**Product**

A small camera drone for filming close to people: a 3-inch ducted pusher quadcopter, flown through video goggles.

**Why**

Indoor film crews need steady pictures and a craft that can brush a wall or a person without harm.

**Targets**

- 5,000 craft a year.
- At most 180 x 180 mm in plan and 70 mm high, antennas included.
- 150 g without battery and action camera; under 250 g at take-off with the battery.
- Payload: 70 g battery and 30 g action camera, both held at 4 g.
- Flight camera adjustable from level to 25 degrees up.
- No more than a fifth of the rotor vibration reaches the cameras in a hover.
- A 1 m/s bump into a wall leaves every rotor turning.
- A 1 m/s landing on one corner breaks nothing.
- Used indoors and in dry weather outdoors.

**Must fit**

- Propellers of 76.2 mm; motors with four M2 holes on a 9 mm circle.
- Flight controller: M2 on a 25.5 to 26.5 mm square.
- Video transmitter: M2 on a 20 mm square.
- Flight camera: 19 mm wide, M2 side holes.
- Action camera's own holder, which straddles a 4 mm tongue.
- Four-cell 14.8 V, 660 mAh battery with an XT30 plug and a 15 mm strap.

**Cost and maker**

- Frame parts, without motors, propellers and electronics: 18 USD a craft.
- The maker builds drones and cuts and moulds its own small parts.
- It cannot get carbon-fibre sheet and cannot print flexible plastics.

## Design

**What the brief comes down to**

As modelled, the worst take-off mass is about 270 g: an estimated 170 g craft, 70 g battery and 30 g camera. It weighs 0.27 x 9.81 = 2.6 N. I allow for 2.5 N of thrust a rotor, 10 N in all, which gives the 4 g case. The battery then pulls 0.07 x 9.81 x 4 = 2.75 N, taken as 2.8 N, and the action camera 1.2 N. A 1 m/s landing on one ring should give about 10 N with phenolic arms, since the craft tips; this is an estimate, and stiffer arms raise it.

**1. Fit four rotors into 180 mm**

The motors stand on a 126 mm diagonal, 89.1 mm apart along each side. Each ring has a 79 mm bore, which leaves (79 - 76.2)/2 = 1.4 mm at the blade tips. With foam out to 44.8 mm from each axis, the craft measures 89.1 + 2 x 44.8 = 178.7 mm. The space left between the rings holds the body.

**2. Four alike guards, not one large one**

A one-piece guard would tie the rings together, but needs a mould for a part over 170 mm wide. Four separate guards share one 85 mm moulding, and a broken one is replaced alone. The cost aim decides this. The price is that the rings are linked only in pairs, by the foam along each side.

The guard is polycarbonate, for toughness. Three forked spokes, 3.3 mm wide at the hub, carry a 1.7 mm ring wall. The hub's 1.8 mm floor is clamped between motor and plate by the motor screws. An M2 x 7 screw passes 3 + 1.8 mm and enters the motor by 2.2 mm. The mould parts at the spokes' underside and the lip's edge, so the ring is narrowest at its parting and has 1 degree of draft.

**3. A flat plate carries everything**

Without carbon-fibre sheet, the choice is phenolic or glass-epoxy laminate. Glass-epoxy is stiffer, but about a third heavier and dearer. Mass and cost decide for phenolic in the platform and the bottom plate; the main plate's arms need glass-epoxy.

The main plate is 3 mm thick with arms 7.35 mm wide. Their section modulus is 7.35 x 3²/6 = 11 mm³. The rear arms are the longer ones, with about 33 mm from motor axis to root. Full thrust gives 2.5 x 33/11 = 7.5 MPa there. A 10 N landing on the ring's far edge, 75 mm from that root, gives 68 MPa, against a strength of about 100 MPa in phenolic. About 15 N would break such an arm, so a light crash could do it. A falling craft with turning rotors can hurt people, so the main plate is of glass-epoxy, cut with its weave along the arms: at about 340 MPa its arm takes 340 x 11/75 = 50 N. It costs more money and 11.2 cm³ x 0.5 g/cm³ = 5.6 g, and its stiffer arms raise the landing load on the guard, which has to be worked out again.

**4. Electronics below, battery above**

The propellers push from below the plate, and the body hangs between them. Four 25 mm aluminium standoffs carry a 2 mm bottom plate. The transmitter reaches 13 mm above that plate; the controller hangs from the main plate on rubber grommets. With 20 mm standoffs, the controller's choke would go 0.65 mm into the transmitter's lid.

The transmitter is turned 45 degrees, so its flat sides, 14.5 mm from the centre, face the ring lips at 20.7 mm. Unturned, its corners would reach 19.3 mm.

The battery lies across the deck, 7.9 mm behind the centre. Its moment of 70 x 7.9 = 553 g mm offsets two thirds of the action camera's 30 x 27.7 = 831 g mm. The controller's screws are countersunk flush below it, and a 2 mm rubber pad lifts it 0.8 mm clear of the frame screws.

**5. Float both cameras together**

Cameras screwed straight to the frame would see the full vibration of the rotors, which hover at about 370 Hz. Both therefore ride on a 2 mm platform on five hollow silicone dampers.

I estimate 5 N/mm for the five. With 12.7 g afloat they ring at √(5000/0.0127)/2π = 100 Hz and pass 1/(3.7² - 1) = 8% at 370 Hz. The action camera lowers the frequency to about 55 Hz. At 4 g its 1.2 N moves the platform about 0.24 mm.

The flight camera sits in a TPU cradle whose cheeks are 0.3 mm tight on it. Two side screws set the friction; the cradle's back wall stops the tilt at 0 and 30 degrees. The action camera sits on a glass-filled nylon lug. The same two screws hold lug and cradle.

**6. Direct drive**

A 3850 rpm/V motor gives 2.5 mN m an ampere.

| Case | Current | Torque |
|---|---|---|
| Hover | 2.3 A | 5.7 mN m |
| 40,000 rpm | 7.6 A | 19 mN m |
| Motor, lasting | 6 A | 15 mN m |
| Motor, peak | 10 A | 25 mN m, rated at 24 |

Hover leaves ample reserve; full thrust is for bursts only. Two 2 x 5 x 2.5 mm ball bearings carry each shaft. The battery gives at most about 10 A in a hover and 31 A in a burst, within the plug's 20 A lasting and 40 A peak.

**7. Antennas under 70 mm**

Upright, the two receiver tubes would reach 73.5 mm. They lean back and outward, 43 degrees above the horizontal, and end at about 60 mm. One TPU mount on the rear standoff holds both tubes, the video antenna and the capacitor. As the shop cannot print TPU, the mount is moulded; its slanted sockets are alternating half loops, which need no slides.

**8. Wires and supply**

- Three wires run from each motor under its arm, bound by cloth tape, to solder pads on the controller's underside.
- Battery leads rise through the left rear window to a plug tied on the deck.
- Receiver and transmitter plugs have four and six ways, so the receiver cannot be put on battery voltage.
- The camera cable is slack for tilt and float.
- The radio's arming switch and loss of signal stop the motors; pulling the plug isolates the craft.

**Making**

- Three plates: glass-epoxy sheet for the main plate, phenolic for the other two, drilled, routed and chamfered. This needs no part tooling at 5,000 a year.
- Guard, lug, cradle, antenna mount, receiver holder and tube caps: injection moulded. Tall walls have draft, except on the soft caps and in the soft bores that grip the standoff. Side pins form the pivot holes of lug and cradle.
- Dampers: silicone pressed round a core pin, from which they are stripped.
- Bumpers, landing pad and battery pad: cut from sheet on steel-rule dies.
- Standoffs: turned from 7075 bar, tapped and anodised.
- Antenna tubes: extruded polypropylene, cut to length.
- Bought: motors, propellers, electronics, antenna, strap, grommets and fasteners.

**Assembly and service**

1. Fit stack screws, battery pad, strap, controller and standoffs to the main plate; tie down the battery plug.
2. Slide the antenna mount, with its capacitor, onto the rear standoff.
3. Fit guards and motors, tape the wires, and solder them with the craft on its back.
4. Add receiver, video antenna and bumpers.
5. Pull the dampers into the deck, then draw their upper flanges through the assembled camera platform.
6. Connect the antenna and camera leads, close the belly, and insert the two side plugs.
7. Add landing pad, tubes and caps; fit the propellers last.

Once the transmitter's side plug is pulled, four screws release the belly. A guard comes off once its propeller, foam, arm tape and four motor screws are removed; the motor then passes out between the spokes.

**Check against the brief**

The stiffer guards and the finger screens are not in the model that follows; they must be in it before release.

| Target | Verdict |
|---|---|
| 180 x 180 mm | Met: 178.7 mm over the foam, which leaves only 0.65 mm a side for tolerances |
| 70 mm high | Met: about 60 mm, without battery and action camera |
| 150 g without payload | Missed: about 170 g as modelled, of which the guards take some 29 g; stiffer guards and finger screens add to it. I see no cheap way to save even the 20 g. Question to the buyer: may it weigh more, if it stays under 250 g with the battery? |
| Under 250 g with battery | Open until the stiffer guards and finger screens are worked out: 240 g as modelled, which leaves about 10 g for what they add; a 30 g action camera brings the modelled craft to 270 g |
| Payload at 4 g | To be tested |
| Camera tilt to 25 degrees | Met: 0 to 30 degrees |
| A fifth of the vibration | To be tested; 8% estimated |
| 1 m/s wall bump | Missed: the guard's lip meets the wall after 44.8 - 42.3 = 2.5 mm, so 0.135 J means 54 N on average. I estimate that 14 to 18 N from the side closes one ring's tip gap. Ring and spokes must be stiffened inside the present lip, so that the foam keeps its 2.5 mm, at some cost in mass, until a bump test leaves every rotor turning; their section has to be worked out |
| 1 m/s corner landing | Missed: even with phenolic arms I estimate 60 MPa at the guard's wire notch, near yield, and the glass-epoxy arms raise that. The new guard must be stronger there too; its load and section have to be worked out |
| Brushing a person without harm | Not shown: the rings cover the blades from the side only, and fingers can reach them from above and below. Finger screens above and below each rotor, with their mass and loss of thrust, have to be worked out before release |
| 18 USD frame | Not costed; served by untooled plates, two of them phenolic, and one guard mould, but the glass-epoxy main plate is dearer. All frame parts, finger screens and moulds must be priced before release |
| Dry-weather use | Met: motors and boards are open, so rain is ruled out |
| Parts to fit | Met: the hole patterns, camera width, plug and strap are as given; the tongue is 4 mm at its foot and 3.8 mm at the pivot, which the pivot screw takes up |

Hovering time is short: 0.66 Ah/10 A is about four minutes. The arms are also flexible, though less so in glass-epoxy, and their resonance needs checking with the controller's tuning.

design.py (build123d, millimetres) builds the pieces and their assembly, and ends with product, the parts list, where each made piece names the folder of its shop programs. Its other words: bodies: what moves as one, the first standing still; joins: how the copies of a body hold; joints: a tree, each at 0 in the pose drawn; holds_by: the pair that keeps a setting, or hand, or load; stops: copies that meet at the end of a range; springs: their two ends; cables: drawn only; order: each copy with the way it comes from, and how far; show: about six seconds of the product at work; flexes: a piece that bends as the hinge; in_place: wound, tied or threaded where it sits; carries: the load of its use; yearly: how many are made in a year; spec: the ratings, loads, sizes and flows of such a product; drives: what moves each axis; tools: tool points with their payload; balances: it walks, flies, swims or balances. Part 1 of 2:

FILE: design.py
"""Three-inch pusher quadcopter (cinewhoop): the frame, fitted with its drives and electronics.

The nose points to -x and the craft's right side to +y. Battery and action camera are payload.
"""

import math

from build123d import *


# Layout
WHEELBASE = 126
MOTOR_XY = WHEELBASE / 2 * math.cos(math.radians(45))
PAD_T = 2
BOTTOM_T = 2
POST_H = 25
MAIN_T = 3
DAMPER_H = 6.5
PLATFORM_T = 2
Z_POST = PAD_T + BOTTOM_T
Z_MAIN = Z_POST + POST_H
Z_DECK = Z_MAIN + MAIN_T
Z_PLATFORM = Z_DECK + DAMPER_H
Z_LUG = Z_PLATFORM + PLATFORM_T

# M2 fasteners
M2 = 2
M2_PITCH = 0.4
M2_CLEAR = 2.2
KEY_AF = 1.5
BUTTON_D, BUTTON_H = 3.5, 1.2
SHORT_SCREW, LONG_SCREW, STACK_SCREW, PIVOT_SCREW = 7, 10, 16, 4
NUT_AF, NUT_H, NYLON_H = 4, 1.6, 0.6
INSERT_D, INSERT_L = 3, 4
CAP_HEAD_D, SUNK_HEAD_D = 3.8, 4.48  # ISO 4762, ISO 10642
LEAD_IN = 0.3
GRIP = 0.3  # rubber and soft plastic are this much tight on what they hold

# Hole patterns
MOTOR_PCD = 9  # 1404 to 1408 motors: four M2 on a 9 mm circle
MOTOR_RELIEF = 4.5
STACK_MIN, STACK_PITCH = 25.5, 26.5  # whoop flight controllers: M2 on a 25.5 to 26.5 mm square
VTX_PITCH = 20  # video transmitters: M2 on a 20 mm square, here turned 45 degrees
FRONT_POST_X, SIDE_POST_X, SIDE_POST_Y, REAR_POST_X = -24, -2, 24.5, 33
DAMPER_FRONT_X, DAMPER_REAR_X, DAMPER_Y = -37.5, -16.5, 21.5
LUG_SCREW_X, LUG_SCREW_Y = -31.7, 12.3
MOTORS = [(-MOTOR_XY, -MOTOR_XY), (-MOTOR_XY, MOTOR_XY), (MOTOR_XY, MOTOR_XY), (MOTOR_XY, -MOTOR_XY)]
POSTS = [(FRONT_POST_X, 0), (SIDE_POST_X, -SIDE_POST_Y), (SIDE_POST_X, SIDE_POST_Y), (REAR_POST_X, 0)]
DAMPERS = [(x, s * DAMPER_Y) for x in (DAMPER_FRONT_X, DAMPER_REAR_X) for s in (-1, 1)] + [(DAMPER_REAR_X, 0)]
LUG_SCREWS = [(LUG_SCREW_X, s * LUG_SCREW_Y) for s in (-1, 1)]
QUARTERS = [(1, 0), (0, 1), (-1, 0), (0, -1)]
MOTOR_HOLES = [(a * MOTOR_PCD / 2, b * MOTOR_PCD / 2) for a, b in QUARTERS]
STACK_HOLES = [(math.copysign(STACK_PITCH / 2, x), math.copysign(STACK_PITCH / 2, y)) for x, y in MOTORS]
VTX_HOLES = [(a * VTX_PITCH / math.sqrt(2), b * VTX_PITCH / math.sqrt(2)) for a, b in QUARTERS]

# Plates: the corners (x, y, radius) of the right half, from nose to tail
EDGE_BREAK = 0.3
INSIDE_R = 1.3
EAR, EAR_R = 4.7, 4.6  # round a damper
EAR_IN, EAR_OUT = DAMPER_Y - EAR, DAMPER_Y + EAR
EAR_FRONT, EAR_REAR = DAMPER_FRONT_X - EAR, DAMPER_REAR_X + EAR
PAD_D, PAD_LOBE_D, PAD_BLEND = 13.4, 6.2, 2.5
ARM_WIDE, ARM_NARROW = 3.2, 2  # an arm's edges pass its motor's axis by this much in x and in y
MAIN_HALF = [
    (-27.2, 13, 3), (-22.5, 18.4, INSIDE_R), (-25, 20.4, 2), (-31.8, 20.4, 2), (-35, EAR_IN, 3),
    (EAR_FRONT, EAR_IN, EAR_R), (EAR_FRONT, EAR_OUT, EAR_R), (-32.6, EAR_OUT, 2),
    (-MOTOR_XY - ARM_WIDE, MOTOR_XY - ARM_WIDE, 0), (-MOTOR_XY + ARM_NARROW, MOTOR_XY + ARM_NARROW, 0),
    (-25.3, 29.3, 3), (-3.3, 29.3, 3), (4, 22.5, 4), (16.1, 22.5, 8),
    (MOTOR_XY - ARM_WIDE, MOTOR_XY + ARM_WIDE, 0), (MOTOR_XY + ARM_NARROW, MOTOR_XY - ARM_NARROW, 0),
    (28.6, 24.6, 1.5), (35, 8.5, 2), (42, 8.5, 2.2), (42, 3.6, 2), (38, 1.8, 2),
]
BRACE_WINDOW = [(26.6, 23, INSIDE_R), (21, 17, 3), (22.3, 13, 2), (32.4, 8.3, INSIDE_R)]
NOSE_WINDOW = [(-24, 6.5, INSIDE_R), (-21.8, 16, INSIDE_R), (-16.3, 11.5, INSIDE_R)]
BATTERY_X, STRAP_SPAN, STRAP_WAY = 7.9, 35, (3.3, 16.5)  # the battery lies across the deck, under a 15 mm strap that runs fore and aft
DECK_WINDOWS = [(BATTERY_X - STRAP_SPAN / 2, *STRAP_WAY), (BATTERY_X, 14.5, 9.6), (BATTERY_X + STRAP_SPAN / 2, *STRAP_WAY)]  # x, length, width
STRAP_SLOT_W = 2.5
STRAP_SLOTS = [(0, 16.5, 17), (-1.5, 12, 14)]  # x, y, length; the outer pair takes a 15 mm strap
ACCESSORY_HOLES = [(-20, 26.7), (-13.4, 26.2), (-7, 26.2)]  # M2, for the owner's own mounts
BAY_FRONT = -35.4
CAMERA_BAY = [(-32, 7.8, 2), (BAY_FRONT, 10.4, 2)]
PLATFORM_HALF = CAMERA_BAY + [
    (BAY_FRONT, EAR_IN, 1.5), (EAR_FRONT, EAR_IN, EAR_R), (EAR_FRONT, EAR_OUT, EAR_R), (-35, EAR_OUT, 4),
    (-30.5, 22.6, 6), (-23.5, 22.6, 6), (-19, EAR_OUT, 4), (EAR_REAR, EAR_OUT, EAR_R), (EAR_REAR, EAR_IN, EAR_R),
    (-18.5, EAR_IN, 3), (-23.5, 10.7, 4), (-18.5, EAR, 3), (EAR_REAR, EAR, EAR_R),
]
PLATFORM_SLOT = (-27, 18.6, 9, 3)  # x, y, length, width
BOTTOM_HALF = [(-27.4, 3.4, 3), (-13, 11.5, 25), (-6, 28, 3), (2, 28, 3), (11.5, 12.5, 25), (27, 4.5, 10), (36.5, 3.4, 3.3)]
VENTS, VENT_W, VENT_PITCH, VENT_L = 3, 3, 6, 21
LANDING_HALF = [(-21.2, 1, 1), (-25, 4.5, 1), (-13, 11, 25), (-6.5, 24, 1), (-2, 20.5, 2), (2.5, 24.5, 1), (11, 12, 25), (26, 4, 1), (24.5, 1, 1)]
LANDING_WINDOW = [(10.5, -7, 1), (20.5, 0, 2), (10.5, 7, 1)]
HEAD_ROOM = 4.4

# Battery pad and strap
BATTERY_PAD_T, BATTERY_PAD_WINDOW = 2, (14.5, 13.8, 2)  # it stands 0.8 above the frame screws' heads
BATTERY_PAD_HALF = [(-3.3, 11.2, 1.8), (5.4, 11.2, 1), (5.4, 16, 1.5), (8.8, 16, 1), (8.8, 18.5, 1.2), (20.2, 18.5, 1.8)]
STRAP_W, STRAP_T, STRAP_INSIDE = 15, 1, STRAP_SPAN - STRAP_WAY[0]
BUCKLE_X, BUCKLE_SPAN, BUCKLE_WIRE = 16, 6, 1.4
Z_BUCKLE = Z_DECK + BATTERY_PAD_T + STRAP_T + BUCKLE_WIRE / 2

# Standoff
POST_D, POST_CHAMFER, POST_THREAD, POST_DRILL = 3.5, 0.2, 6, 7.5

# Guard: radii from the motor's axis, heights from the hub's top face
GUARD_BORE = 79
RING_IN, RING_OUT, LIP_R = GUARD_BORE / 2, 41.2, 42.3
RING_TOP, THROAT_Z, LIP_TOP, LIP_EDGE, RING_BOTTOM = -11.5, -14.5, -16.7, -17.7, -19.5
RING_FOOT = (40.1, 41.4)
DRAFT = 1
HUB_D, HUB_H, HUB_BLEND = 14.8, 3.1, 4
HUB_FLOOR, HUB_SEAT_D, SEAT_R = 1.8, 12.4, 0.4  # the seat centres the motor's base, which the screws enter by 2.2 mm
WIRE_WAY, WIRE_WAY_TURN, WIRE_WAY_DRAFT = (18, 4.2), 45, 5  # a notch across the seat's rim lets the motor's wires out along the arm
WIRE_WAY_Z, WIRE_WAY_R = -HUB_FLOOR - SEAT_R, 1.2  # it lies at a spoke's root, so its corners are round and it leaves the seat's radius whole
SPOKES, SPOKE_ANGLE = 3, 15  # from the hole pattern
SPOKE_W, FORK_W = 3.3, 2.5
FORK_R, KNEE_R, FORK_ANGLE = 22.5, 30.5, 25
SPOKE_TOP = [(0, 0), (9.5, 0), (32.5, -3.2), (RING_IN + 0.6, RING_TOP)]
SPOKE_UNDER = [(0, -HUB_H), (HUB_D / 2, -HUB_H), (11, -4.5), (18, -5), (31, -6.8), (RING_IN, THROAT_Z)]
SPOKE_TOP_BLENDS, SPOKE_UNDER_BLENDS = [20, 10], [3, 5, 0, 8]
SPOKE_WEB_R, SPOKE_EDGE_R, FOOT_BLEND, FOOT_SUNK = 2, 0.5, 3, 1.5
GROOVE_FROM, GROOVE_TO, GROOVE_W, GROOVE_FLOOR = 10.5, 19, 1, -1.8
GUARD_TURNS = [0, 90, 180, 270]

# Foam bumper
FOAM_H, FOAM_R, FOAM_END, WAIST_R, NOSE_R, FOAM_TIP_R = 7, 44.8, 25, 6, 5, 3

# Damper: silicone of 30 Shore A. The five give 5 N/mm and ring at 100 Hz (55 with the action camera); the rotors hover at 370 Hz
DAMPER_D, DAMPER_HOLE, DAMPER_BORE, DAMPER_WALL = 8.6, 5.5, 4, 0.7
DAMPER_NECK = DAMPER_HOLE + GRIP
FLANGE_D, FLANGE_T, RUBBER_R, SHOULDER_R = 8.4, 1.8, 0.7, 1.1
ROOM_FROM, ROOM_FULL = 0.4, 0.8  # the hollow, from each end, leaves thin shoulders that flex
FLOAT = 3  # degrees that the platform nods on the rear dampers: 1.1 mm at the front ones

# Action camera lug
LUG_X, LUG_BASE_T, LUG_T, LUG_FOOT, LUG_R, LUG_HOLE_Z, LUG_HOLE = -27.7, 2, 4, 8.2, 3.2, 8.8, 3
LUG_EDGE_R = 0.4
LUG_HALF = CAMERA_BAY + [(BAY_FRONT, 15.8, 3), (-29.2, 15.8, 3), (-23, 6.5, 8)]

# Flight camera and its cradle, from the tilt axis
PIVOT_X, PIVOT_Z, TILT = -42.3, 31.3, 30
CAMERA_W, CAMERA_BACK, CAMERA_FRONT, LENS_D, LENS_TIP = 19, 7, -2.5, 14, -12  # micro cameras: 19 mm wide, M2 side holes
GLASS_D, GLASS_T, CAMERA_THREAD = 10, 2, 3
CHEEK_T, BOSS_D, BOSS_H, CHEEK_DRAFT = 2, 6.4, 6.5, 0.6
CRADLE_TOP = Z_PLATFORM - PIVOT_Z
BACK_LOW, BACK_HIGH = -6.5, 4.2  # the back wall's foot and the top of its slope
BACK_KNEE = -CAMERA_BACK * math.tan(math.radians(TILT / 2))
BACK_FAR = CAMERA_BACK + (BACK_HIGH - BACK_KNEE) * math.tan(math.radians(TILT))
BACK_WALL = [(CAMERA_BACK, BACK_LOW), (CAMERA_BACK, BACK_KNEE), (BACK_FAR, BACK_HIGH), (BACK_FAR + 0.1, CRADLE_TOP)]  # the camera lies on its foot when level, on its slope at full tilt
CHEEK_FRONT = [(0, CRADLE_TOP, 3), (-4, -1, 12), (-5, BACK_LOW, 0)]

# Antenna tubes and their mount
TUBE_X, TUBE_Y, TUBE_RISE, TUBE_SPREAD = 44.6, 8, 43, 45
TUBE_D, TUBE_BORE, TUBE_L, TUBE_SUNK = 3, 2, 53, 11
CAP_D, CAP_L, CAP_DEPTH, CAP_LIP_R = 4.4, 16, 13.5, 0.3
SLEEVE_D, MOUNT_H, MOUNT_R = 6.2, 9.5, 0.8
TUBE_SEAT, ARM_W, ARM_L, ARM_BACK = 12, 6.6, 13.5, 2.5  # an arm holds each tube
TUBE_LOOP, STALK_LOOP, WINDOW_EASE, SHUT_OFF = 2.1, 2.4, 0.4, 3
AERIAL_D, AERIAL_WAY, AERIAL_WAY_X, COAX_D = 0.8, (3, 1.6), 38.1, 1.1
SADDLE_X, SADDLE_L, SADDLE_WALL, SADDLE_MOUTH = 31.5, 7, 1.3, 5.5  # the capacitor snaps into it, and the plate shuts it
Z_MOUNT = Z_MAIN - MOUNT_H

# Video antenna: it leans back from the mount's tail, and comes upright as the craft noses down
STALK_X, STALK_Z, STALK_RISE, STALK_SEAT = 51, 27.5, 45, 11
STALK_D, STALK_L, SPIGOT_D, SPIGOT_L = 4.6, 19, 3.5, 9
HEAD_D, HEAD_L, HEAD_R = 15, 14, 2.5

# Receiver and its holder
RX_X, RX_T, RX_W, RX_H, RX_PADS_Z = 23.9, 3, 10, 16, 19
HOLDER_WALL, HOLDER_H, HOLDER_FLOOR = 1.3, 9, 1

# 1404 motor of the low kind, which keeps the propeller inside the ring; from its mounting face along the shaft
MOTOR_D, MOTOR_H, SHAFT_END = 18.5, 12, 4
BASE_D, BASE_T, BEARING_TUBE_D = 12.2, 2.5, 6.4
BEARING_D, BEARING_W, BEARING_SPLIT, BEARING_Z = 5, 2.5, 3, (0.9, 6.4)
STATOR_D, STATOR_H, STATOR_Z, TEETH, POLES = 14, 4, 4.7, 9, 12
YOKE_D, TOOTH_W, SHOE_T, SLOT_MOUTH = 7.8, 1.3, 0.6, 1
COIL_R, COIL_L, COIL_W, COIL_HEAD = 4.2, 2, 2.9, 1
AIR_GAP, MAGNET_T, MAGNET_GAP = 0.2, 1.2, 0.7
BELL_VENTS, BELL_VENT_R, BELL_VENT_L, BELL_VENT_W, BELL_THREAD = 6, 6.2, 4.2, 3, 2.8
FLUX_RING_Z, FLUX_RING_BORE = 3.7, STATOR_D + 2 * (AIR_GAP + MAGNET_T)  # the bell's steel wall, which carries the flux from magnet to magnet
BELL_Z, BELL_CAP_Z, BELL_CAP_T, BELL_BOSS_D = STATOR_Z + STATOR_H, 10, 1.1, 8
SHAFT_D, PROP_BORE, CLIP_T = 2, 1.5, 0.4
Z_MOTOR = Z_MAIN - HUB_FLOOR

# Three-inch propeller on a T mount: 1.5 mm bore, two M2 screws 5 mm apart
PROP_D, PROP_HUB_D, PROP_HUB_H, PROP_SCREW_PITCH, BLADES = 76.2, 9.6, 4.5, 5, 3
BLADE_Z = 2.4
BLADE = [(4, 4.6, 32, 1.5), (9, 8.5, 28, 1.2), (15, 11.8, 24, 1), (22, 12.2, 21, 0.85), (29, 10.6, 18, 0.7), (35, 7.6, 16, 0.6), (PROP_D / 2 - 0.05, 3.6, 15, 0.45)]  # radius, chord, angle, thickness
Z_PROP = Z_MOTOR - MOTOR_H - PROP_HUB_H

# Electronics
BOARD_W, BOARD_T = 33, 1.6
GROMMET_D, GROMMET_NECK, GROMMET_H = 4.5, 3, 6.5
Z_GROMMET = Z_MAIN - NUT_H - GROMMET_H
Z_BOARD = Z_GROMMET + (GROMMET_H - BOARD_T) / 2
PHASE_OUT, PHASE_ALONG, PHASE_PITCH, PHASE_PAD, WIRE_D = 15.5, 6.5, 2, (2, 1.5, 0.6), 1.3
PHASE_PADS = [(-PHASE_OUT, -PHASE_ALONG, 0), (-PHASE_OUT, PHASE_ALONG, 0), (PHASE_ALONG, PHASE_OUT, 90), (PHASE_OUT, -PHASE_ALONG, 0)]  # x, y, turn, for each motor
LEAD_PAD_X, LEAD_PADS_Y, LEAD_PAD, LEAD_D = 15, (-1.6, 1.8), (3, 2.8, 1), 2.2
ARM_WIDTH, ARM_ASIDE = (ARM_WIDE + ARM_NARROW) * math.sqrt(2), (ARM_WIDE - ARM_NARROW) / math.sqrt(2)
TAPE_W, TAPE_T, TAPE_FRONT, TAPE_REAR = 4, 0.25, 14.5, 17  # it binds the motor's wires to the arm, so far from the motor's axis
BRIDGE_GRID, FET_GRID, FET = (11, 20.2, 2, 2), (3.5, 3.6, 3, 2), (3.1, 3.1, 0.9)
DRIVER_GRID, DRIVER = (5, 6.4, 4, 2), (3, 3, 0.8)
FLIGHT_CHIPS = {  # x, y, length, width, height
    "processor": (-1, 0, 7, 7, 0.9), "gyro": (-9, 0, 3, 3, 0.9), "choke": (7.5, -3, 4, 4, 2),
    "regulator": (7.5, 4, 3, 3, 1), "display": (-6, 9.5, 9.7, 4.4, 1.1), "log memory": (-6, -9, 6, 5, 0.8),
}
USB_X, USB_W, USB_T, USB_L, USB_WALL = 6.3, 8.9, 3.2, 7, 0.3  # USB-C: a plug of 12.35 x 6.5 passes the side standoff
CAPACITOR_D, CAPACITOR_L, LEG_D, LEG_L, LEG_PITCH = 6.3, 11, 0.6, 2, 2.5
CAPACITOR_X, CAPACITOR_Y, CAPACITOR_Z, CAPACITOR_PAD = 25.5, 6.7, Z_MAIN - CAPACITOR_D / 2, (2, 1.6, 0.6)
VTX_W, VTX_H, VTX_THREAD, VTX_LID_W, VTX_POST_D = 29, 13, 6, 21, 4
VTX_BOARDS, VTX_BOARD_T = (3.5, 9.5), 1.2
VTX_GROOVES, VTX_FIN_PITCH, VTX_GROOVE = 6, 2.6, (15, 1.3, 1.2)
Z_VTX_PADS = Z_POST + VTX_BOARDS[1] + VTX_BOARD_T
PLUG_T, PLUG_L, PLUG_IN, PLUG_PITCH, PLUG_GRIP = 1.8, 4.5, 3, 1, 0.05  # JST SH
SIGNAL_WAYS, VIDEO_WAYS = 4, 6  # unlike plugs, since the receiver's carries 5 V and the transmitter's the battery's voltage
SOCKET_WALL, SOCKET_T, SOCKET_L, PLUG_KEY, SIGNAL_D = 0.5, 2.9, 4.2, (1, 0.3), 0.6
SOCKET_X = -7
VIDEO_SOCKET_X = SOCKET_X + (VIDEO_WAYS - SIGNAL_WAYS) * PLUG_PITCH / 2
SOCKETS = {SIGNAL_WAYS: (SOCKET_X, -BOARD_W / 2, -90), VIDEO_WAYS: (VIDEO_SOCKET_X, BOARD_W / 2, 90)}  # to the receiver, to the transmitter; each opens to a side of the closed craft
Z_PLUG = Z_BOARD - SOCKET_T / 2
XT30_W, XT30_T, XT30_L, XT30_PITCH, XT30_DEPTH = 10.2, 5.2, 15, 5, 6
XT30_AT = (33.3, 2.5, Z_DECK + XT30_T / 2)  # it lies on the deck behind the battery, its mouth toward the end where the battery's lead comes out
TIE_Y, TIE_BRACE = 13.8, (29.7, 33.4)  # the tie that holds it down, and the x of the brace's edges there
TIE_W, TIE_T, TIE_HEAD = 2.5, 1, (4.4, 4.4, 3.5)

BASE = (Align.CENTER, Align.CENTER, Align.MIN)
HANGING = (Align.CENTER, Align.CENTER, Align.MAX)


def outline(corners):
    """A face in the XY plane from its corners (x, y, radius)."""
    with BuildSketch() as sketch:
        with BuildLine():
            FilletPolyline([c[:2] for c in corners], radius=[c[2] for c in corners], close=True)
        make_face()
    return sketch.sketch


def flipped(corners):
    return [(x, -y, r) for x, y, r in reversed(corners)]


def symmetric(half):
    return outline(half + flipped(half))


def both_sides(points):
    return [(x, s * y) for x, y in points for s in (-1, 1)]


def sharp(sketch):
    """The vertices of a sketch's outline at which two edges meet at an angle."""
    edges = sketch.face().outer_wire().order_edges()
    ends = [b @ 0 for a, b in zip(edges, edges[1:] + edges[:1]) if (a % 1).get_angle(b % 0) > 1]
    return [v for v in sketch.vertices() if any((Vector(v) - p).length < 1e-4 for p in ends)]


def polar(radius, angle):
    return (radius * math.cos(math.radians(angle)), radius * math.sin(math.radians(angle)))


# The frame


def main_plate_profile():
    with BuildSketch() as profile:
        add(symmetric(MAIN_HALF))
        with Locations(MOTORS):
            Circle(PAD_D / 2)
            with Locations(MOTOR_HOLES):
                Circle(PAD_LOBE_D / 2)
        fillet(sharp(profile.sketch_local), PAD_BLEND)
        for window in (BRACE_WINDOW, NOSE_WINDOW):
            add([outline(window), outline(flipped(window))], mode=Mode.SUBTRACT)
        for x, length, width in DECK_WINDOWS:
            with Locations((x, 0)):
                RectangleRounded(length, width, INSIDE_R, mode=Mode.SUBTRACT)
        for x, y, length in STRAP_SLOTS:
            with Locations(both_sides([(x, y)])):
                SlotOverall(length, STRAP_SLOT_W, mode=Mode.SUBTRACT)
        for x, y in STACK_HOLES:
            inner = (x * STACK_MIN / STACK_PITCH, y * STACK_MIN / STACK_PITCH)
            SlotCenterPoint(((x + inner[0]) / 2, (y + inner[1]) / 2), (x, y), M2_CLEAR, mode=Mode.SUBTRACT)
    return profile.sketch


def strap_ways(face):
    """The rims of the two windows that the strap runs through."""
    return [w for w in face.inner_wires() if abs(w.bounding_box().size.Y - STRAP_WAY[1]) < 0.01]


def break_edges(plate, rims=lambda face: []):
    """Chamfers a plate's outline and the given rims on both of its faces."""
    faces = plate.faces().sort_by(Axis.Z)
    return chamfer([e for face in (faces[0], faces[-1]) for wire in (face.outer_wire(), *rims(face)) for e in wire.edges()], EDGE_BREAK)


def damper_holes(thickness):
    """Each has a lead-in at both ends, so that no edge nicks the damper that is pulled through."""
    return [Pos(x, y, z) * Rot(flip, 0, 0) for x, y in DAMPERS for z, flip in ((thickness, 0), (0, 180))]


def make_main_plate():
    with BuildPart() as plate:
        extrude(main_plate_profile(), MAIN_T, dir=(0, 0, 1))
        break_edges(plate, strap_ways)
        slots = [w for w in plate.faces().sort_by(Axis.Z)[-1].inner_wires() if w.bounding_box().size.X < 2 * M2_CLEAR > w.bounding_box().size.Y]
        chamfer([e for w in slots for e in w.edges()], (SUNK_HEAD_D - M2_CLEAR) / 2)  # the stack screws lie flush under the battery
        with Locations(MOTORS):
            Hole(MOTOR_RELIEF / 2)
            with Locations(MOTOR_HOLES):
                Hole(M2_CLEAR / 2)
        with Locations(POSTS + both_sides(ACCESSORY_HOLES)):
            Hole(M2_CLEAR / 2)
        with Locations(damper_holes(MAIN_T)):
            CounterSinkHole(DAMPER_HOLE / 2, DAMPER_HOLE / 2 + EDGE_BREAK, counter_sink_angle=90)
    return plate.part


def platform_profile():
    x, y, length, width = PLATFORM_SLOT
    with BuildSketch() as profile:
        add(symmetric(PLATFORM_HALF))
        with Locations(both_sides([(x, y)])):
            SlotOverall(length, width, mode=Mode.SUBTRACT)
    return profile.sketch


def make_platform():
    with BuildPart() as plate:
        extrude(platform_profile(), PLATFORM_T, dir=(0, 0, 1))
        break_edges(plate)
        with Locations(damper_holes(PLATFORM_T)):
            CounterSinkHole(DAMPER_HOLE / 2, DAMPER_HOLE / 2 + EDGE_BREAK, counter_sink_angle=90)
        with Locations(LUG_SCREWS):
            Hole(M2_CLEAR / 2)
    return plate.part


def bottom_plate_profile():
    with BuildSketch() as profile:
        add(symmetric(BOTTOM_HALF))
        with GridLocations(VENT_PITCH, 0, VENTS, 1):
            SlotOverall(VENT_L, VENT_W, rotation=90, mode=Mode.SUBTRACT)
    return profile.sketch


def make_bottom_plate():
    with BuildPart() as plate:
        extrude(bottom_plate_profile(), BOTTOM_T, dir=(0, 0, 1))
        chamfer(plate.faces().sort_by(Axis.Z)[-1].outer_wire().edges(), EDGE_BREAK)
        with Locations(POSTS + VTX_HOLES):
            Hole(M2_CLEAR / 2)
    return plate.part


def make_landing_pad():
    with BuildPart() as pad:
        with BuildSketch():
            add(symmetric(LANDING_HALF))
            with GridLocations(2 * VENT_PITCH, 0, 2, 1):
                SlotOverall(VENT_L, VENT_W, rotation=90, mode=Mode.SUBTRACT)
            SlotCenterPoint((0, 0), VTX_HOLES[1], VENT_W, mode=Mode.SUBTRACT)
            with Locations(VTX_HOLES[1::2]):
                Circle(HEAD_ROOM / 2, mode=Mode.SUBTRACT)
            with PolarLocations(0, 2):
                add(outline(LANDING_WINDOW), mode=Mode.SUBTRACT)
        extrude(amount=PAD_T)
    return pad.part


def make_battery_pad():
    with BuildPart() as pad:
        with BuildSketch():
            add(symmetric(BATTERY_PAD_HALF))
            with Locations((BATTERY_X, 0)):
                RectangleRounded(*BATTERY_PAD_WINDOW, mode=Mode.SUBTRACT)
        extrude(amount=BATTERY_PAD_T)
    return pad.part


def make_standoff():
    with BuildPart() as post:
        Cylinder(POST_D / 2, POST_H, align=BASE)
        chamfer(post.edges().filter_by(GeomType.CIRCLE), POST_CHAMFER)
        for end in (Plane.XY, Plane.XY.offset(POST_H).reverse()):
            with Locations(end):
                Cylinder(M2 / 2, POST_THREAD, align=BASE, mode=Mode.SUBTRACT)
                Cylinder((M2 - M2_PITCH) / 2, POST_DRILL, align=BASE, mode=Mode.SUBTRACT)
    return post.part


def lean(height, angle=DRAFT):
    """What the draft takes off a wall of this height."""
    return abs(height) * math.tan(math.radians(angle))


def spoke_plan():
    """The hub and its three forked spokes, seen from above."""
    knee, foot = polar(KNEE_R, FORK_ANGLE), polar(RING_OUT + 1, FORK_ANGLE)
    with BuildSketch() as spoke:
        with BuildLine():
            Polyline((foot[0], -foot[1]), (knee[0], -knee[1]), (FORK_R, 0), knee, foot)
            offset(amount=FORK_W / 2, kind=Kind.INTERSECTION)
        make_face()
        Rectangle(FORK_R, SPOKE_W, align=(Align.MIN, Align.CENTER))
    with BuildSketch() as plan:
        Circle(HUB_D / 2)
        with PolarLocations(0, SPOKES, SPOKE_ANGLE):
            add(spoke.sketch)
        fillet([v for v in sharp(plan.sketch_local) if math.hypot(v.X, v.Y) < HUB_D], HUB_BLEND)
        fillet([v for v in sharp(plan.sketch_local) if math.hypot(v.X, v.Y) < RING_IN], SPOKE_WEB_R)
        add(Circle(RING_OUT + FOOT_BLEND, mode=Mode.PRIVATE) - Circle(RING_IN + FOOT_SUNK, mode=Mode.PRIVATE))  # the feet flare into the ring
        fillet([v for v in plan.vertices() if abs(math.hypot(v.X, v.Y) - RING_IN - FOOT_SUNK) < 0.01 and abs(v.Y) > 0.01], FOOT_BLEND)
    return plan.sketch


def wire_way():
    with BuildPart() as way:
        with BuildSketch(Plane.XY.offset(WIRE_WAY_Z)):
            Rectangle(*WIRE_WAY, rotation=WIRE_WAY_TURN)
        extrude(amount=-HUB_H, taper=-WIRE_WAY_DRAFT)
        fillet(way.edges().group_by(Axis.Z)[-1].sort_by(SortBy.LENGTH)[-2:], WIRE_WAY_R)
    return way.part


def make_guard():
    ring = [  # narrowest at the parting, with a lip that carries the foam
        (RING_IN, THROAT_Z, 0), (RING_IN + lean(LIP_EDGE - THROAT_Z), LIP_EDGE, 2), (RING_FOOT[0], RING_BOTTOM, 0.5), (RING_FOOT[1], RING_BOTTOM, 0.6),
        (LIP_R, LIP_EDGE, 0), (LIP_R - lean(LIP_EDGE - LIP_TOP), LIP_TOP, 0.4), (RING_OUT, LIP_TOP, 0),
        (RING_OUT - lean(RING_TOP - LIP_TOP), RING_TOP, 0.3), (RING_IN + lean(RING_TOP - THROAT_Z), RING_TOP, 0),
    ]
    with BuildPart() as guard:
        extrude(spoke_plan(), -RING_BOTTOM, dir=(0, 0, -1))
        draft([f for f in guard.faces() if abs(f.normal_at().Z) < 0.01], Plane.XY, DRAFT)
        with BuildSketch(Plane.XZ):  # the dome that the spokes follow
            with BuildLine():
                FilletPolyline(SPOKE_TOP, radius=SPOKE_TOP_BLENDS)
                FilletPolyline(SPOKE_UNDER, radius=SPOKE_UNDER_BLENDS)
                Line(SPOKE_TOP[0], SPOKE_UNDER[0])
                Polyline(SPOKE_TOP[-1], (SPOKE_TOP[-1][0], THROAT_Z), SPOKE_UNDER[-1])
            make_face()
        revolve(axis=Axis.Z, mode=Mode.INTERSECT)
        crown = [e for f in guard.faces() if f.normal_at().Z > 0.3 for e in f.edges()]
        fillet([e for e in crown if crown.count(e) == 1 and math.hypot(e.center().X, e.center().Y) < RING_IN], SPOKE_EDGE_R)
        with BuildSketch(Plane.XZ):
            add(outline(ring))
        revolve(axis=Axis.Z)
        with BuildSketch(Plane.XZ):
            seat, mouth = HUB_SEAT_D / 2, HUB_SEAT_D / 2 + LEAD_IN
            add(outline([(0, -HUB_FLOOR, 0), (seat, -HUB_FLOOR, SEAT_R), (seat, LEAD_IN - HUB_H, 0), (mouth, -HUB_H, 0), (0, -HUB_H, 0)]))
        revolve(axis=Axis.Z, mode=Mode.SUBTRACT)
        add(wire_way(), mode=Mode.SUBTRACT)
        Hole(MOTOR_RELIEF / 2, HUB_H)
        with Locations(MOTOR_HOLES):
            Hole(M2_CLEAR / 2, HUB_H)
        with BuildSketch(Plane.XY.offset(GROOVE_FLOOR)):
            with PolarLocations((GROOVE_FROM + GROOVE_TO) / 2, SPOKES, SPOKE_ANGLE):
                SlotOverall(GROOVE_TO - GROOVE_FROM, GROOVE_W)
        extrude(amount=-GROOVE_FLOOR, mode=Mode.SUBTRACT)
    return guard.part


def make_bumper():
    """A figure 3 round two rings that lie at x = -MOTOR_XY and MOTOR_XY; its back looks toward -y."""
    waist = Vector(0, -math.sqrt((FOAM_R + WAIST_R) ** 2 - MOTOR_XY ** 2))
    nose = Vector(0, -math.sqrt((RING_OUT + NOSE_R) ** 2 - MOTOR_XY ** 2))
    centre = Vector(MOTOR_XY, 0)
    back, inside = centre + (waist - centre).normalized() * FOAM_R, centre + (nose - centre).normalized() * RING_OUT
    tip, tip_in = (centre + Vector(polar(r, 90 - FOAM_END)) for r in (FOAM_R, RING_OUT))
    with BuildPart() as bumper:
        with BuildSketch() as band:
            with BuildLine():
                RadiusArc(waist + Vector(0, WAIST_R), back, WAIST_R)
                ThreePointArc(back, centre + Vector(FOAM_R, 0), tip)
                Line(tip, tip_in)
                ThreePointArc(tip_in, centre + Vector(RING_OUT, 0), inside)
                RadiusArc(inside, nose + Vector(0, NOSE_R), -NOSE_R)
                mirror(about=Plane.YZ)
            make_face()
            fillet(band.vertices().group_by(Axis.Y)[-1], FOAM_TIP_R)
        extrude(amount=FOAM_H)
    return bumper.part


def make_damper():
    """Its body stands on z = 0, with a neck and a flange that pinch each plate."""
    low, high = GRIP - MAIN_T, DAMPER_H + PLATFORM_T - GRIP
    body, neck, flange, bore = (d / 2 for d in (DAMPER_D, DAMPER_NECK, FLANGE_D, DAMPER_BORE))
    room = body - DAMPER_WALL
    section = [
        (bore, low - FLANGE_T, 0.3), (flange, low - FLANGE_T, RUBBER_R), (flange, low, 0.4), (neck, low, 0), (neck, 0, 0),
        (body, 0, SHOULDER_R), (body, DAMPER_H, SHOULDER_R), (neck, DAMPER_H, 0), (neck, high, 0), (flange, high, 0.4),
        (flange, high + FLANGE_T, RUBBER_R), (bore, high + FLANGE_T, 0.3),
        (bore, DAMPER_H - ROOM_FROM, 0.4), (room, DAMPER_H - ROOM_FULL, 0.6), (room, ROOM_FULL, 0.6), (bore, ROOM_FROM, 0.4),
    ]
    with BuildPart() as damper:
        with BuildSketch(Plane.XZ):
            add(outline(section))
        revolve(axis=Axis.Z)
    return damper.part


def make_camera_lug():
    top = LUG_HOLE_Z + LUG_R
    with BuildPart() as lug:
        with BuildSketch(Plane.XZ):
            with BuildLine():
                Line((LUG_X - LUG_FOOT / 2, LUG_BASE_T), (LUG_X + LUG_FOOT / 2, LUG_BASE_T))
                CenterArc((LUG_X, LUG_HOLE_Z), LUG_R, 0, 360)
            make_hull()
        extrude(amount=LUG_T / 2, both=True)
        draft(lug.faces().filter_by(Plane.XZ), Plane.XY.offset(LUG_BASE_T), DRAFT)
        fillet([e for e in lug.edges() if e.center().Z > LUG_BASE_T + 1 and abs(e.center().Y) > 1], LUG_EDGE_R)
        extrude(symmetric(LUG_HALF), LUG_BASE_T, dir=(0, 0, 1))
        with Locations(LUG_SCREWS):
            Hole(M2_CLEAR / 2, top)
        with Locations(Location((LUG_X, 0, LUG_HOLE_Z), (90, 0, 0))):
            Hole(LUG_HOLE / 2, LUG_T)
    return lug.part


def cradle_slab(half):
    """Reaches so far to each side at the tilt axis, and widens upward by the cheeks' draft."""
    top, foot = half + lean(CRADLE_TOP, CHEEK_DRAFT), half - lean(BACK_LOW, CHEEK_DRAFT)
    with BuildPart() as slab:
        with BuildSketch(Plane.YZ):
            Polygon((-foot, BACK_LOW), (foot, BACK_LOW), (top, CRADLE_TOP), (-top, CRADLE_TOP), align=None)
        extrude(amount=CAMERA_W, both=True)
    return slab.part


def camera_room():
    """What lies between the cheeks and ahead of the back wall; the cheeks are tight on the camera."""
    with BuildPart() as room:
        with BuildSketch(Plane.XZ):
            Polygon((-CAMERA_W, BACK_LOW), *BACK_WALL, (-CAMERA_W, CRADLE_TOP), align=None)
        extrude(amount=CAMERA_W, both=True)
        add(cradle_slab((CAMERA_W - GRIP) / 2), mode=Mode.INTERSECT)
    return room.part


def cheek_profile():
    return outline(CHEEK_FRONT + [(x + CHEEK_T + lean(z - BACK_LOW), z, 0) for x, z in BACK_WALL])


def make_camera_cradle():
    """Its origin lies on the tilt axis. The nuts go in from below, so that the lug screws clamp the bosses to the platform."""
    bosses = [(x - PIVOT_X, y) for x, y in LUG_SCREWS]
    with BuildPart() as cradle:
        with BuildSketch(Plane.XZ):
            add(cheek_profile())
            Circle(M2_CLEAR / 2, mode=Mode.SUBTRACT)
        extrude(amount=CAMERA_W, both=True)
        add(cradle_slab(CAMERA_W / 2 + CHEEK_T), mode=Mode.INTERSECT)
        with Locations([(x, y, CRADLE_TOP) for x, y in bosses]):
            Cone(BOSS_D / 2 - lean(BOSS_H), BOSS_D / 2, BOSS_H, align=HANGING)
        add(camera_room(), mode=Mode.SUBTRACT)
        with Locations([Pos(x, y, CRADLE_TOP - BOSS_H) * Rot(180, 0, 0) for x, y in bosses]):
            CounterBoreHole(M2_CLEAR / 2, (INSERT_D - GRIP) / 2, INSERT_L, BOSS_H)
            Cone(INSERT_D / 2 + LEAD_IN, INSERT_D / 2 + LEAD_IN + lean(CAMERA_W), CAMERA_W, align=BASE, mode=Mode.SUBTRACT)
    return cradle.part


def tube_plane(side, z=Z_MAIN):
    """At the floor of a tube's socket, looking along the tube; z is the height of the mount's top."""
    flat, rise = polar(1, TUBE_RISE)
    way = Vector(*polar(flat, side * TUBE_SPREAD), rise)
    return Plane(Vector(TUBE_X, side * TUBE_Y, z) - way * TUBE_SUNK, x_dir=(-way.Y, way.X, 0), z_dir=way)


def stalk_plane(z=Z_MAIN):
    """At the mouth of the video antenna's socket, looking along the stalk; z is the height of the mount's top."""
    flat, rise = polar(1, STALK_RISE)
    return Plane((STALK_X, 0, STALK_Z - Z_MAIN + z), x_dir=(0, 1, 0), z_dir=(flat, 0, rise))


def socket_windows(side):
    """The three sockets, as the windows that open from below (-1) or from above (1). They take turns along each socket,
    so that half loops hold the tube from both sides and a mould with no slides forms them."""
    sockets = [(tube_plane(s, MOUNT_H), TUBE_D - GRIP, TUBE_LOOP) for s in (-1, 1)] + [(stalk_plane(MOUNT_H).offset(-STALK_SEAT), SPIGOT_D - GRIP, STALK_LOOP)]
    windows = []
    for floor, bore, loop in sockets:
        start = floor.from_local_coords((0, bore / 2))
        plan = Plane((start.X, start.Y, 0), x_dir=(floor.z_dir.X, floor.z_dir.Y, 0), z_dir=(0, 0, 1))
        with BuildPart() as window:
            with BuildSketch(floor):
                Circle(bore / 2)
                Rectangle(2 * bore, 2 * MOUNT_H, align=(Align.CENTER, Align.MIN if side > 0 else Align.MAX))
            extrude(amount=2 * TUBE_SEAT, both=True)
            with BuildSketch(plan):
                Rectangle(4 * TUBE_SEAT, bore + WINDOW_EASE)
            extrude(amount=MOUNT_H, taper=-side * DRAFT, mode=Mode.INTERSECT)
            with BuildSketch(Plane(plan.origin, x_dir=plan.x_dir, z_dir=-plan.y_dir)):
                for first, loops in ((1, 1), (3, 3)) if side > 0 else ((0, 1), (2, 1)):
                    with Locations(((first + loops / 2) * loop, MOUNT_H / 2)):
                        Trapezoid(loops * loop + lean(MOUNT_H, SHUT_OFF), MOUNT_H, 90 - SHUT_OFF, rotation=90 + side * 90)
            extrude(amount=bore, both=True, mode=Mode.INTERSECT)
        windows += window.solids()
    return windows


def aerial_ways():
    """A slot from below into the floor of each tube's seat."""
    floor = tube_plane(1, MOUNT_H).origin
    with BuildPart() as ways:
        with BuildSketch():
            with Locations(both_sides([(AERIAL_WAY_X, floor.Y)])):
                SlotOverall(*AERIAL_WAY)
        extrude(amount=floor.Z + AERIAL_D / 2, taper=DRAFT)
    return ways.part


def mount_arm(mouth, start, turn, length):
    """A drafted block that runs out from start and ends square to a socket, at its mouth."""
    with BuildPart() as arm:
        with BuildSketch():
            with Locations(Location(start, turn)):
                RectangleRounded(length, ARM_W, MOUNT_R, align=(Align.MIN, Align.CENTER))
        extrude(amount=MOUNT_H, taper=DRAFT)
        split(bisect_by=mouth, keep=Keep.BOTTOM)
    return arm.part


def make_antenna_mount():
    """Its top bears on the main plate, and its sleeve grips the rear standoff."""
    floor, mouth = tube_plane(1, MOUNT_H).origin, tube_plane(1, MOUNT_H).offset(TUBE_SEAT)
    trough = (CAPACITOR_D - GRIP) / 2
    with BuildPart() as mount:
        add(mount_arm(mouth, Vector(floor.X, floor.Y) - polar(ARM_BACK, TUBE_SPREAD), TUBE_SPREAD, ARM_L))
        mirror(about=Plane.XZ)
        add(mount_arm(stalk_plane(MOUNT_H), (REAR_POST_X, 0), 0, STALK_X + ARM_BACK - REAR_POST_X))
        with Locations((REAR_POST_X, 0)):
            Cone(SLEEVE_D / 2, SLEEVE_D / 2 - lean(MOUNT_H), MOUNT_H, align=BASE)
        with BuildSketch():
            with Locations((SADDLE_X, 0)):
                RectangleRounded(SADDLE_L, CAPACITOR_Y + trough + SADDLE_WALL, MOUNT_R, align=(Align.CENTER, Align.MIN))
        extrude(amount=MOUNT_H - SADDLE_WALL, taper=DRAFT)
        with BuildSketch(Plane.YZ.offset(CAPACITOR_X)):
            with Locations((CAPACITOR_Y, CAPACITOR_Z - Z_MOUNT)):
                Circle(trough)
                Trapezoid(SADDLE_MOUTH, CAPACITOR_D, 90 + DRAFT, align=(Align.CENTER, Align.MIN))
        extrude(amount=CAPACITOR_L + LEAD_IN, mode=Mode.SUBTRACT)
        with Locations((REAR_POST_X, 0, MOUNT_H)):
            CounterSinkHole((POST_D - GRIP) / 2, POST_D / 2 + LEAD_IN, counter_sink_angle=90)
        add([*socket_windows(-1), *socket_windows(1), aerial_ways()], mode=Mode.SUBTRACT)
    return mount.part


def make_receiver_holder():
    with BuildPart() as holder:
        with BuildSketch() as plan:
            with Locations((RX_X, 0)):
                RectangleRounded(RX_T + 2 * HOLDER_WALL, RX_W + 2 * HOLDER_WALL, HOLDER_WALL)
            with Locations(((RX_X + REAR_POST_X) / 2, 0)):
                Rectangle(REAR_POST_X - RX_X, 2 * HOLDER_WALL)
            with Locations((REAR_POST_X, 0)):
                Circle(SLEEVE_D / 2)
            fillet(sharp(plan.sketch_local), HOLDER_WALL / 2)
        extrude(amount=HOLDER_H)
        draft([f for f in holder.faces() if abs(f.normal_at().Z) < 0.01], Plane.XY.offset(HOLDER_H), -DRAFT)
        sleeve = POST_H - MOUNT_H - HOLDER_H
        with Locations((REAR_POST_X, 0, HOLDER_H)):
            Cone(SLEEVE_D / 2, SLEEVE_D / 2 - lean(sleeve), sleeve, align=BASE)
        with Locations((REAR_POST_X, 0, HOLDER_H + sleeve)):
            CounterSinkHole((POST_D - GRIP) / 2, POST_D / 2 + LEAD_IN, counter_sink_angle=90)
        with BuildSketch(Plane.XY.offset(HOLDER_H)):  # the pocket tightens toward its floor
            with Locations((RX_X, 0)):
                Rectangle(RX_T - GRIP / 2, RX_W - GRIP / 2)
        extrude(amount=HOLDER_FLOOR - HOLDER_H, taper=DRAFT, mode=Mode.SUBTRACT)
    return holder.part


def make_antenna_tube():
    with BuildPart() as tube:
        Cylinder(TUBE_D / 2, TUBE_L, align=BASE)
        Hole(TUBE_BORE / 2)
    return tube.part


def make_tube_cap():
    """Its mouth lies on z = 0."""
    with BuildPart() as cap:
        with BuildSketch(Plane.XZ):
            bore, roof = (TUBE_D - GRIP) / 2, CAP_L - 1
            add(outline([(bore, 0, 0.2), (CAP_D / 2, 0, CAP_LIP_R), (CAP_D / 2, CAP_L, 2), (0, CAP_L, 0), (0, roof, 0), (TUBE_BORE / 2, roof, 0.8), (TUBE_BORE / 2, CAP_DEPTH, 0), (bore, CAP_DEPTH, 0)]))
        revolve(axis=Axis.Z)
    return cap.part


# Bought fasteners


def make_button_screw(length):
    with BuildPart() as screw:
        with BuildSketch(Plane.XZ):
            with BuildLine():
                Polyline((1, BUTTON_H), (0, BUTTON_H), (0, -length), (M2 / 2 - 0.2, -length), (M2 / 2, 0.2 - length), (M2 / 2, 0), (BUTTON_D / 2, 0), (BUTTON_D / 2, 0.25))
                RadiusArc((BUTTON_D / 2, 0.25), (1, BUTTON_H), -1.6)
            make_face()
        revolve(axis=Axis.Z)
        with BuildSketch(Plane.XY.offset(BUTTON_H)):
            RegularPolygon(KEY_AF / 2, 6, major_radius=False)
        extrude(amount=-0.9, mode=Mode.SUBTRACT)
    return screw.part


def make_cap_screw(length):
    with BuildPart() as screw:
        Cylinder(CAP_HEAD_D / 2, M2, align=BASE)
        chamfer(screw.edges().sort_by(Axis.Z)[-1], 0.15)
        Cylinder(M2 / 2, length, align=HANGING)
        chamfer(screw.edges().sort_by(Axis.Z)[0], 0.24)
        with BuildSketch(Plane.XY.offset(M2)):
            RegularPolygon(KEY_AF / 2, 6, major_radius=False)
        extrude(amount=-1.1, mode=Mode.SUBTRACT)
    return screw.part


def make_sunk_screw(length):
    with BuildPart() as screw:
        Cone(M2 / 2, SUNK_HEAD_D / 2, (SUNK_HEAD_D - M2) / 2, align=HANGING)
        Cylinder(M2 / 2, length, align=HANGING)
        chamfer(screw.edges().sort_by(Axis.Z)[0], 0.24)
        with BuildSketch():
            RegularPolygon(1.3 / 2, 6, major_radius=False)
        extrude(amount=-0.8, mode=Mode.SUBTRACT)
    return screw.part


def make_nut(nylon=False):
    with BuildPart() as nut:
        with BuildSketch():
            RegularPolygon(NUT_AF / 2, 6, major_radius=False)
        extrude(amount=NUT_H)
        if nylon:
            with Locations((0, 0, NUT_H)):
                Cone(1.9, 1.6, NYLON_H, align=BASE)
        Hole(M2 / 2)
    return nut.part


def make_insert():
    with BuildPart() as insert:
        Cylinder(INSERT_D / 2, INSERT_L, align=HANGING)
        Hole(M2 / 2)
    return insert.part


def make_grommet():
    with BuildPart() as grommet:
        Cylinder(GROMMET_NECK / 2, GROMMET_H, align=BASE)
        with Locations((0, 0, 0), (0, 0, (GROMMET_H + BOARD_T) / 2)):
            Cylinder(GROMMET_D / 2, (GROMMET_H - BOARD_T) / 2, align=BASE)
        Hole(M2 / 2)
    return grommet.part


def make_battery_strap():
    bars = [BUCKLE_X + s * BUCKLE_SPAN / 2 for s in (-1, 1)]
    front, inside = BATTERY_X - STRAP_INSIDE / 2, MAIN_T + BATTERY_PAD_T
    with BuildPart() as strap:
        with BuildSketch(Plane.XZ):
            with Locations((BATTERY_X, Z_MAIN + inside / 2)):
                RectangleRounded(STRAP_INSIDE + 2 * STRAP_T, inside + 2 * STRAP_T, STRAP_T + EDGE_BREAK)
                RectangleRounded(STRAP_INSIDE, inside, EDGE_BREAK, mode=Mode.SUBTRACT)
            with Locations((BUCKLE_X, Z_BUCKLE)):
                Rectangle(BUCKLE_SPAN, inside, mode=Mode.SUBTRACT)
            top, lying = Z_BUCKLE + BUCKLE_WIRE / 2 + STRAP_T, Z_MAIN + inside + STRAP_T
            add(outline([(front + 1, lying, 0), (bars[0], lying, 0), (bars[0], top, 0), (bars[0] - BUCKLE_SPAN, lying + STRAP_T, 10), (front + 1, lying + STRAP_T, 0.5)]))
            add(outline([(bars[1], lying, 0), (front + STRAP_INSIDE - 0.5, lying, 0), (bars[1] + STRAP_T, top - 0.4, 0)]))
            with Locations([(x, Z_BUCKLE) for x in bars]):
                Circle(BUCKLE_WIRE / 2 + STRAP_T)
                Circle(BUCKLE_WIRE / 2, mode=Mode.SUBTRACT)
        extrude(amount=STRAP_W / 2, both=True)
    return strap.part


def make_strap_buckle():
    with BuildPart() as buckle:
        with BuildSketch(mode=Mode.PRIVATE) as ring:
            RectangleRounded(BUCKLE_SPAN, STRAP_W + 3 * BUCKLE_WIRE, BUCKLE_WIRE)
        with BuildSketch(Plane.XZ):
            with Locations((BUCKLE_SPAN / 2, 0)):
                Circle(BUCKLE_WIRE / 2)
        sweep(path=ring.wire())
    return buckle.part


def make_arm_tape():
    """Wound round the arm, whose underside lies on z = 0, and the three wires below it."""
    half = [(ARM_WIDTH / 2, MAIN_T), (ARM_WIDTH / 2, 0), (1.5 * WIRE_D, -WIRE_D)]
    with BuildPart() as tape:
        with BuildSketch(Plane.YZ):
            inside = Polygon(*[(-y, z) for y, z in half], *reversed(half), align=None)
            offset(amount=TAPE_T)
            add(inside, mode=Mode.SUBTRACT)
        extrude(amount=TAPE_W / 2, both=True)
    return tape.part


# Bought drives


def make_ring(outside, bore, height):
    with BuildPart() as ring:
        Cylinder(outside / 2, height, align=BASE)
        Hole(bore / 2)
    return ring.part

def make_motor_base():
    with BuildPart() as base:
        Cylinder(BASE_D / 2, BASE_T, align=BASE)
        chamfer(base.edges().sort_by(Axis.Z)[0], LEAD_IN)
        with PolarLocations(BASE_D / 2 + 0.6, 4, 45):
            Hole(2, BASE_T)
        Cylinder(BEARING_TUBE_D / 2, BEARING_Z[1] + BEARING_W, align=BASE)
        Hole(BEARING_D / 2 - 0.4)
        Cylinder(BEARING_D / 2, BEARING_Z[0] + BEARING_W, align=BASE, mode=Mode.SUBTRACT)
        with Locations((0, 0, BEARING_Z[1])):
            Cylinder(BEARING_D / 2, BEARING_W, align=BASE, mode=Mode.SUBTRACT)
        with Locations(MOTOR_HOLES):
            Hole(M2 / 2, BASE_T)
    return base.part


def make_motor_stator():
    with BuildPart() as stator:
        with BuildSketch(Plane.XY.offset(STATOR_Z)):
            Circle(STATOR_D / 2)
            Circle(STATOR_D / 2 - SHOE_T, mode=Mode.SUBTRACT)
            with PolarLocations(STATOR_D / 2, TEETH, 180 / TEETH):
                Rectangle(3 * SHOE_T, SLOT_MOUTH, mode=Mode.SUBTRACT)
            with PolarLocations(0, TEETH):
                Rectangle((STATOR_D - SHOE_T) / 2, TOOTH_W, align=(Align.MIN, Align.CENTER))
            Circle(YOKE_D / 2)
            Circle(BEARING_TUBE_D / 2, mode=Mode.SUBTRACT)
        extrude(amount=STATOR_H)
    return stator.part


def make_motor_winding():
    """A coil round each tooth, and the ring of their connections."""
    with BuildPart() as winding:
        with BuildSketch(*[Plane.YZ.rotated((0, 0, k * 360 / TEETH)).offset(COIL_R) for k in range(TEETH)]):
            with Locations((0, STATOR_Z + STATOR_H / 2)):
                RectangleRounded(COIL_W, STATOR_H + 2 * COIL_HEAD, 1.2)
                Rectangle(TOOTH_W, STATOR_H, mode=Mode.SUBTRACT)
        extrude(amount=COIL_L)
        with Locations((0, 0, STATOR_Z - COIL_HEAD - 0.2)):
            add(make_ring(2 * COIL_R + COIL_L, 2 * COIL_R + 0.6, 0.7))
    return winding.part


def make_motor_bell():
    with BuildPart() as bell:
        with BuildSketch(Plane.XZ):
            inside, top = FLUX_RING_BORE / 2, BELL_CAP_Z + BELL_CAP_T
            seat = BEARING_Z[1] + BEARING_W
            Polygon(
                (inside, BELL_Z), (MOTOR_D / 2, BELL_Z), (MOTOR_D / 2, BELL_CAP_Z), (inside, top), (BELL_BOSS_D / 2, top + 0.5),
                (BELL_BOSS_D / 2, MOTOR_H), (SHAFT_D / 2, MOTOR_H), (SHAFT_D / 2, seat), (BEARING_SPLIT / 2 - 0.1, seat),
                (BEARING_SPLIT / 2 - 0.1, seat + 0.3), (BELL_BOSS_D / 2 - 0.2, seat + 0.3), (BELL_BOSS_D / 2, BELL_CAP_Z), (inside, BELL_CAP_Z), align=None)
        revolve(axis=Axis.Z)
        with BuildSketch(Plane.XY.offset(BELL_CAP_Z)):
            with PolarLocations(BELL_VENT_R, BELL_VENTS):
                SlotOverall(BELL_VENT_L, BELL_VENT_W, rotation=90)
        extrude(amount=MOTOR_H - BELL_CAP_Z, mode=Mode.SUBTRACT)
        with Locations((0, 0, MOTOR_H)):
            with GridLocations(PROP_SCREW_PITCH, 0, 2, 1):
                Hole(M2 / 2, MOTOR_H - seat)
    return bell.part


def make_motor_magnets():
    inside = STATOR_D + 2 * AIR_GAP
    with BuildPart() as magnets:
        with Locations((0, 0, STATOR_Z)):
            add(make_ring(inside + 2 * MAGNET_T, inside, STATOR_H))
            with PolarLocations(inside / 2, POLES):
                Box(2 * MAGNET_T - 0.4, MAGNET_GAP, STATOR_H, align=BASE, mode=Mode.SUBTRACT)
    return magnets.part


def make_motor_shaft():
    with BuildPart() as shaft:
        Cylinder(PROP_BORE / 2, MOTOR_H + SHAFT_END, align=BASE)
        chamfer(shaft.edges().sort_by(Axis.Z)[-1], 0.3)
        Cylinder(SHAFT_D / 2, BEARING_Z[0] - CLIP_T, align=BASE)
        with Locations((0, 0, BEARING_Z[0])):
            Cylinder(SHAFT_D / 2, MOTOR_H - BEARING_Z[0], align=BASE)
    return shaft.part


def make_propeller(hand):
    """hand: 1 turns anticlockwise seen from above, -1 clockwise; either blows downward."""
    with BuildPart() as blade:
        for radius, chord, angle, thick in BLADE:
            with BuildSketch(Plane(origin=(radius, 0, BLADE_Z), x_dir=(0, *polar(1, hand * angle)), z_dir=(1, 0, 0))):
                with BuildLine():
                    lead, trail = hand * chord / 2, -hand * chord / 2
                    ThreePointArc((trail, 0), (0, thick), (lead, 0.1))
                    Line((lead, 0.1), (lead, -0.2))
                    ThreePointArc((lead, -0.2), (0, 0.05), (trail, -0.25))
                    Line((trail, -0.25), (trail, 0))
                make_face()
        loft()
    with BuildPart() as propeller:
        Cylinder(PROP_HUB_D / 2, PROP_HUB_H, align=BASE)
        with PolarLocations(0, BLADES, 90):
            add(blade.part)
        Hole(PROP_BORE / 2)
        with GridLocations(PROP_SCREW_PITCH, 0, 2, 1):
            Hole(M2_CLEAR / 2)
    return propeller.part


# Bought electronics


def socket_place(ways, z):
    x, y, turn = SOCKETS[ways]
    return Pos(x, y, z) * Rot(0, 0, turn)


def plug_width(ways):
    return (ways + 1) * PLUG_PITCH


def make_flight_controller():
    """The board; its underside lies on z = 0 and carries all solder pads, where an iron reaches them while the belly is off."""
    with BuildPart() as board:
        with BuildSketch():
            RectangleRounded(BOARD_W, BOARD_W, 3)
        extrude(amount=BOARD_T)
        with Locations(STACK_HOLES):
            Hole(GROMMET_NECK / 2)
        with Locations([Location((x, y), turn) for x, y, turn in PHASE_PADS]):
            with GridLocations(0, PHASE_PITCH, 1, 3):
                Box(*PHASE_PAD, align=HANGING)
        with Locations([(LEAD_PAD_X, y) for y in LEAD_PADS_Y]):
            Box(*LEAD_PAD, align=HANGING)
        with Locations((PHASE_OUT, CAPACITOR_Y)):
            with GridLocations(0, LEG_PITCH, 1, 2):
                Box(*CAPACITOR_PAD, align=HANGING)
    return board.part


def make_controller_parts():
    """Above: six transistors, a gate driver and a processor for each motor. Below: the flight side."""
    with BuildPart() as parts:
        with Locations((0, 0, BOARD_T)):
            with GridLocations(*BRIDGE_GRID):
                with GridLocations(*FET_GRID):
                    Box(*FET, align=BASE)
            with GridLocations(*DRIVER_GRID):
                Box(*DRIVER, align=BASE)
        for x, y, *size in FLIGHT_CHIPS.values():
            with Locations((x, y)):
                Box(*size, align=HANGING)
    return parts.part


def make_controller_sockets():
    with BuildPart() as sockets:
        for ways in SOCKETS:
            with Locations(socket_place(ways, -SOCKET_T / 2)):
                Box(SOCKET_L, plug_width(ways) + 2 * SOCKET_WALL, SOCKET_T, align=(Align.MAX, Align.CENTER, Align.CENTER))
                Box(PLUG_IN, plug_width(ways), PLUG_T, align=(Align.MAX, Align.CENTER, Align.CENTER), mode=Mode.SUBTRACT)
                with Locations((0, 0, -PLUG_T / 2)):
                    Box(PLUG_IN, *PLUG_KEY, align=(Align.MAX, Align.CENTER, Align.MAX), mode=Mode.SUBTRACT)
        mouth = Plane((USB_X, -BOARD_W / 2, -USB_T / 2), x_dir=(1, 0, 0), z_dir=(0, 1, 0))
        with BuildSketch(mouth):
            RectangleRounded(USB_W, USB_T, 1.3)
        extrude(amount=USB_L)
        with BuildSketch(mouth):
            RectangleRounded(USB_W - 2 * USB_WALL, USB_T - 2 * USB_WALL, 1)
            Rectangle(6.7, 0.7, mode=Mode.SUBTRACT)  # the tongue
        extrude(amount=USB_L - 1, mode=Mode.SUBTRACT)
    return sockets.part


def make_plug(ways):
    """Its origin lies in the socket's mouth; the rib is its key."""
    with BuildPart() as plug:
        with Locations((-PLUG_IN, 0)):
            Box(PLUG_L, plug_width(ways) + PLUG_GRIP, PLUG_T, align=(Align.MIN, Align.CENTER, Align.CENTER))
            with Locations((0, 0, -PLUG_T / 2)):
                Box(PLUG_L, *PLUG_KEY, align=(Align.MIN, Align.CENTER, Align.MAX))
    return plug.part


def make_capacitor():
    with BuildPart() as capacitor:
        Cylinder(CAPACITOR_D / 2, CAPACITOR_L, align=BASE)
        fillet(capacitor.edges().filter_by(GeomType.CIRCLE), 0.6)
        with GridLocations(0, LEG_PITCH, 1, 2):
            Box(LEG_D, LEG_D, LEG_L, align=HANGING)
    return capacitor.part


def make_battery_plug():
    """XT30 with its boot; the leads enter at x = 0, and two cut corners key it."""
    with BuildPart() as plug:
        with BuildSketch(Plane.YZ) as section:
            Rectangle(XT30_W, XT30_T)
            chamfer(section.vertices().group_by(Axis.X)[-1], 1.4)
        extrude(amount=XT30_L)
        with BuildSketch(Plane.YZ.offset(XT30_L)):
            offset(section.sketch_local, -0.6, kind=Kind.INTERSECTION)
            with GridLocations(XT30_PITCH, 0, 2, 1):
                Circle(1, mode=Mode.SUBTRACT)
        extrude(amount=-XT30_DEPTH, mode=Mode.SUBTRACT)
    return plug.part


def make_cable_tie():
    """Drawn tight round the battery plug and the brace below it, whose underside lies on z = 0."""
    front, rear, top = XT30_AT[0] - XT30_W / 2, XT30_AT[0] + XT30_W / 2, MAIN_T + XT30_T
    with BuildPart() as tie:
        with BuildSketch(Plane.XZ):
            inside = Polygon((TIE_BRACE[0], 0), (TIE_BRACE[1], 0), (rear, MAIN_T), (rear, top), (front, top), (front, MAIN_T), align=None)
            offset(amount=TIE_T)
            add(inside, mode=Mode.SUBTRACT)
        extrude(amount=TIE_W / 2, both=True)
        with Locations((sum(TIE_BRACE) / 2, 0, -TIE_T)):
            Box(*TIE_HEAD, align=HANGING)
    return tie.part
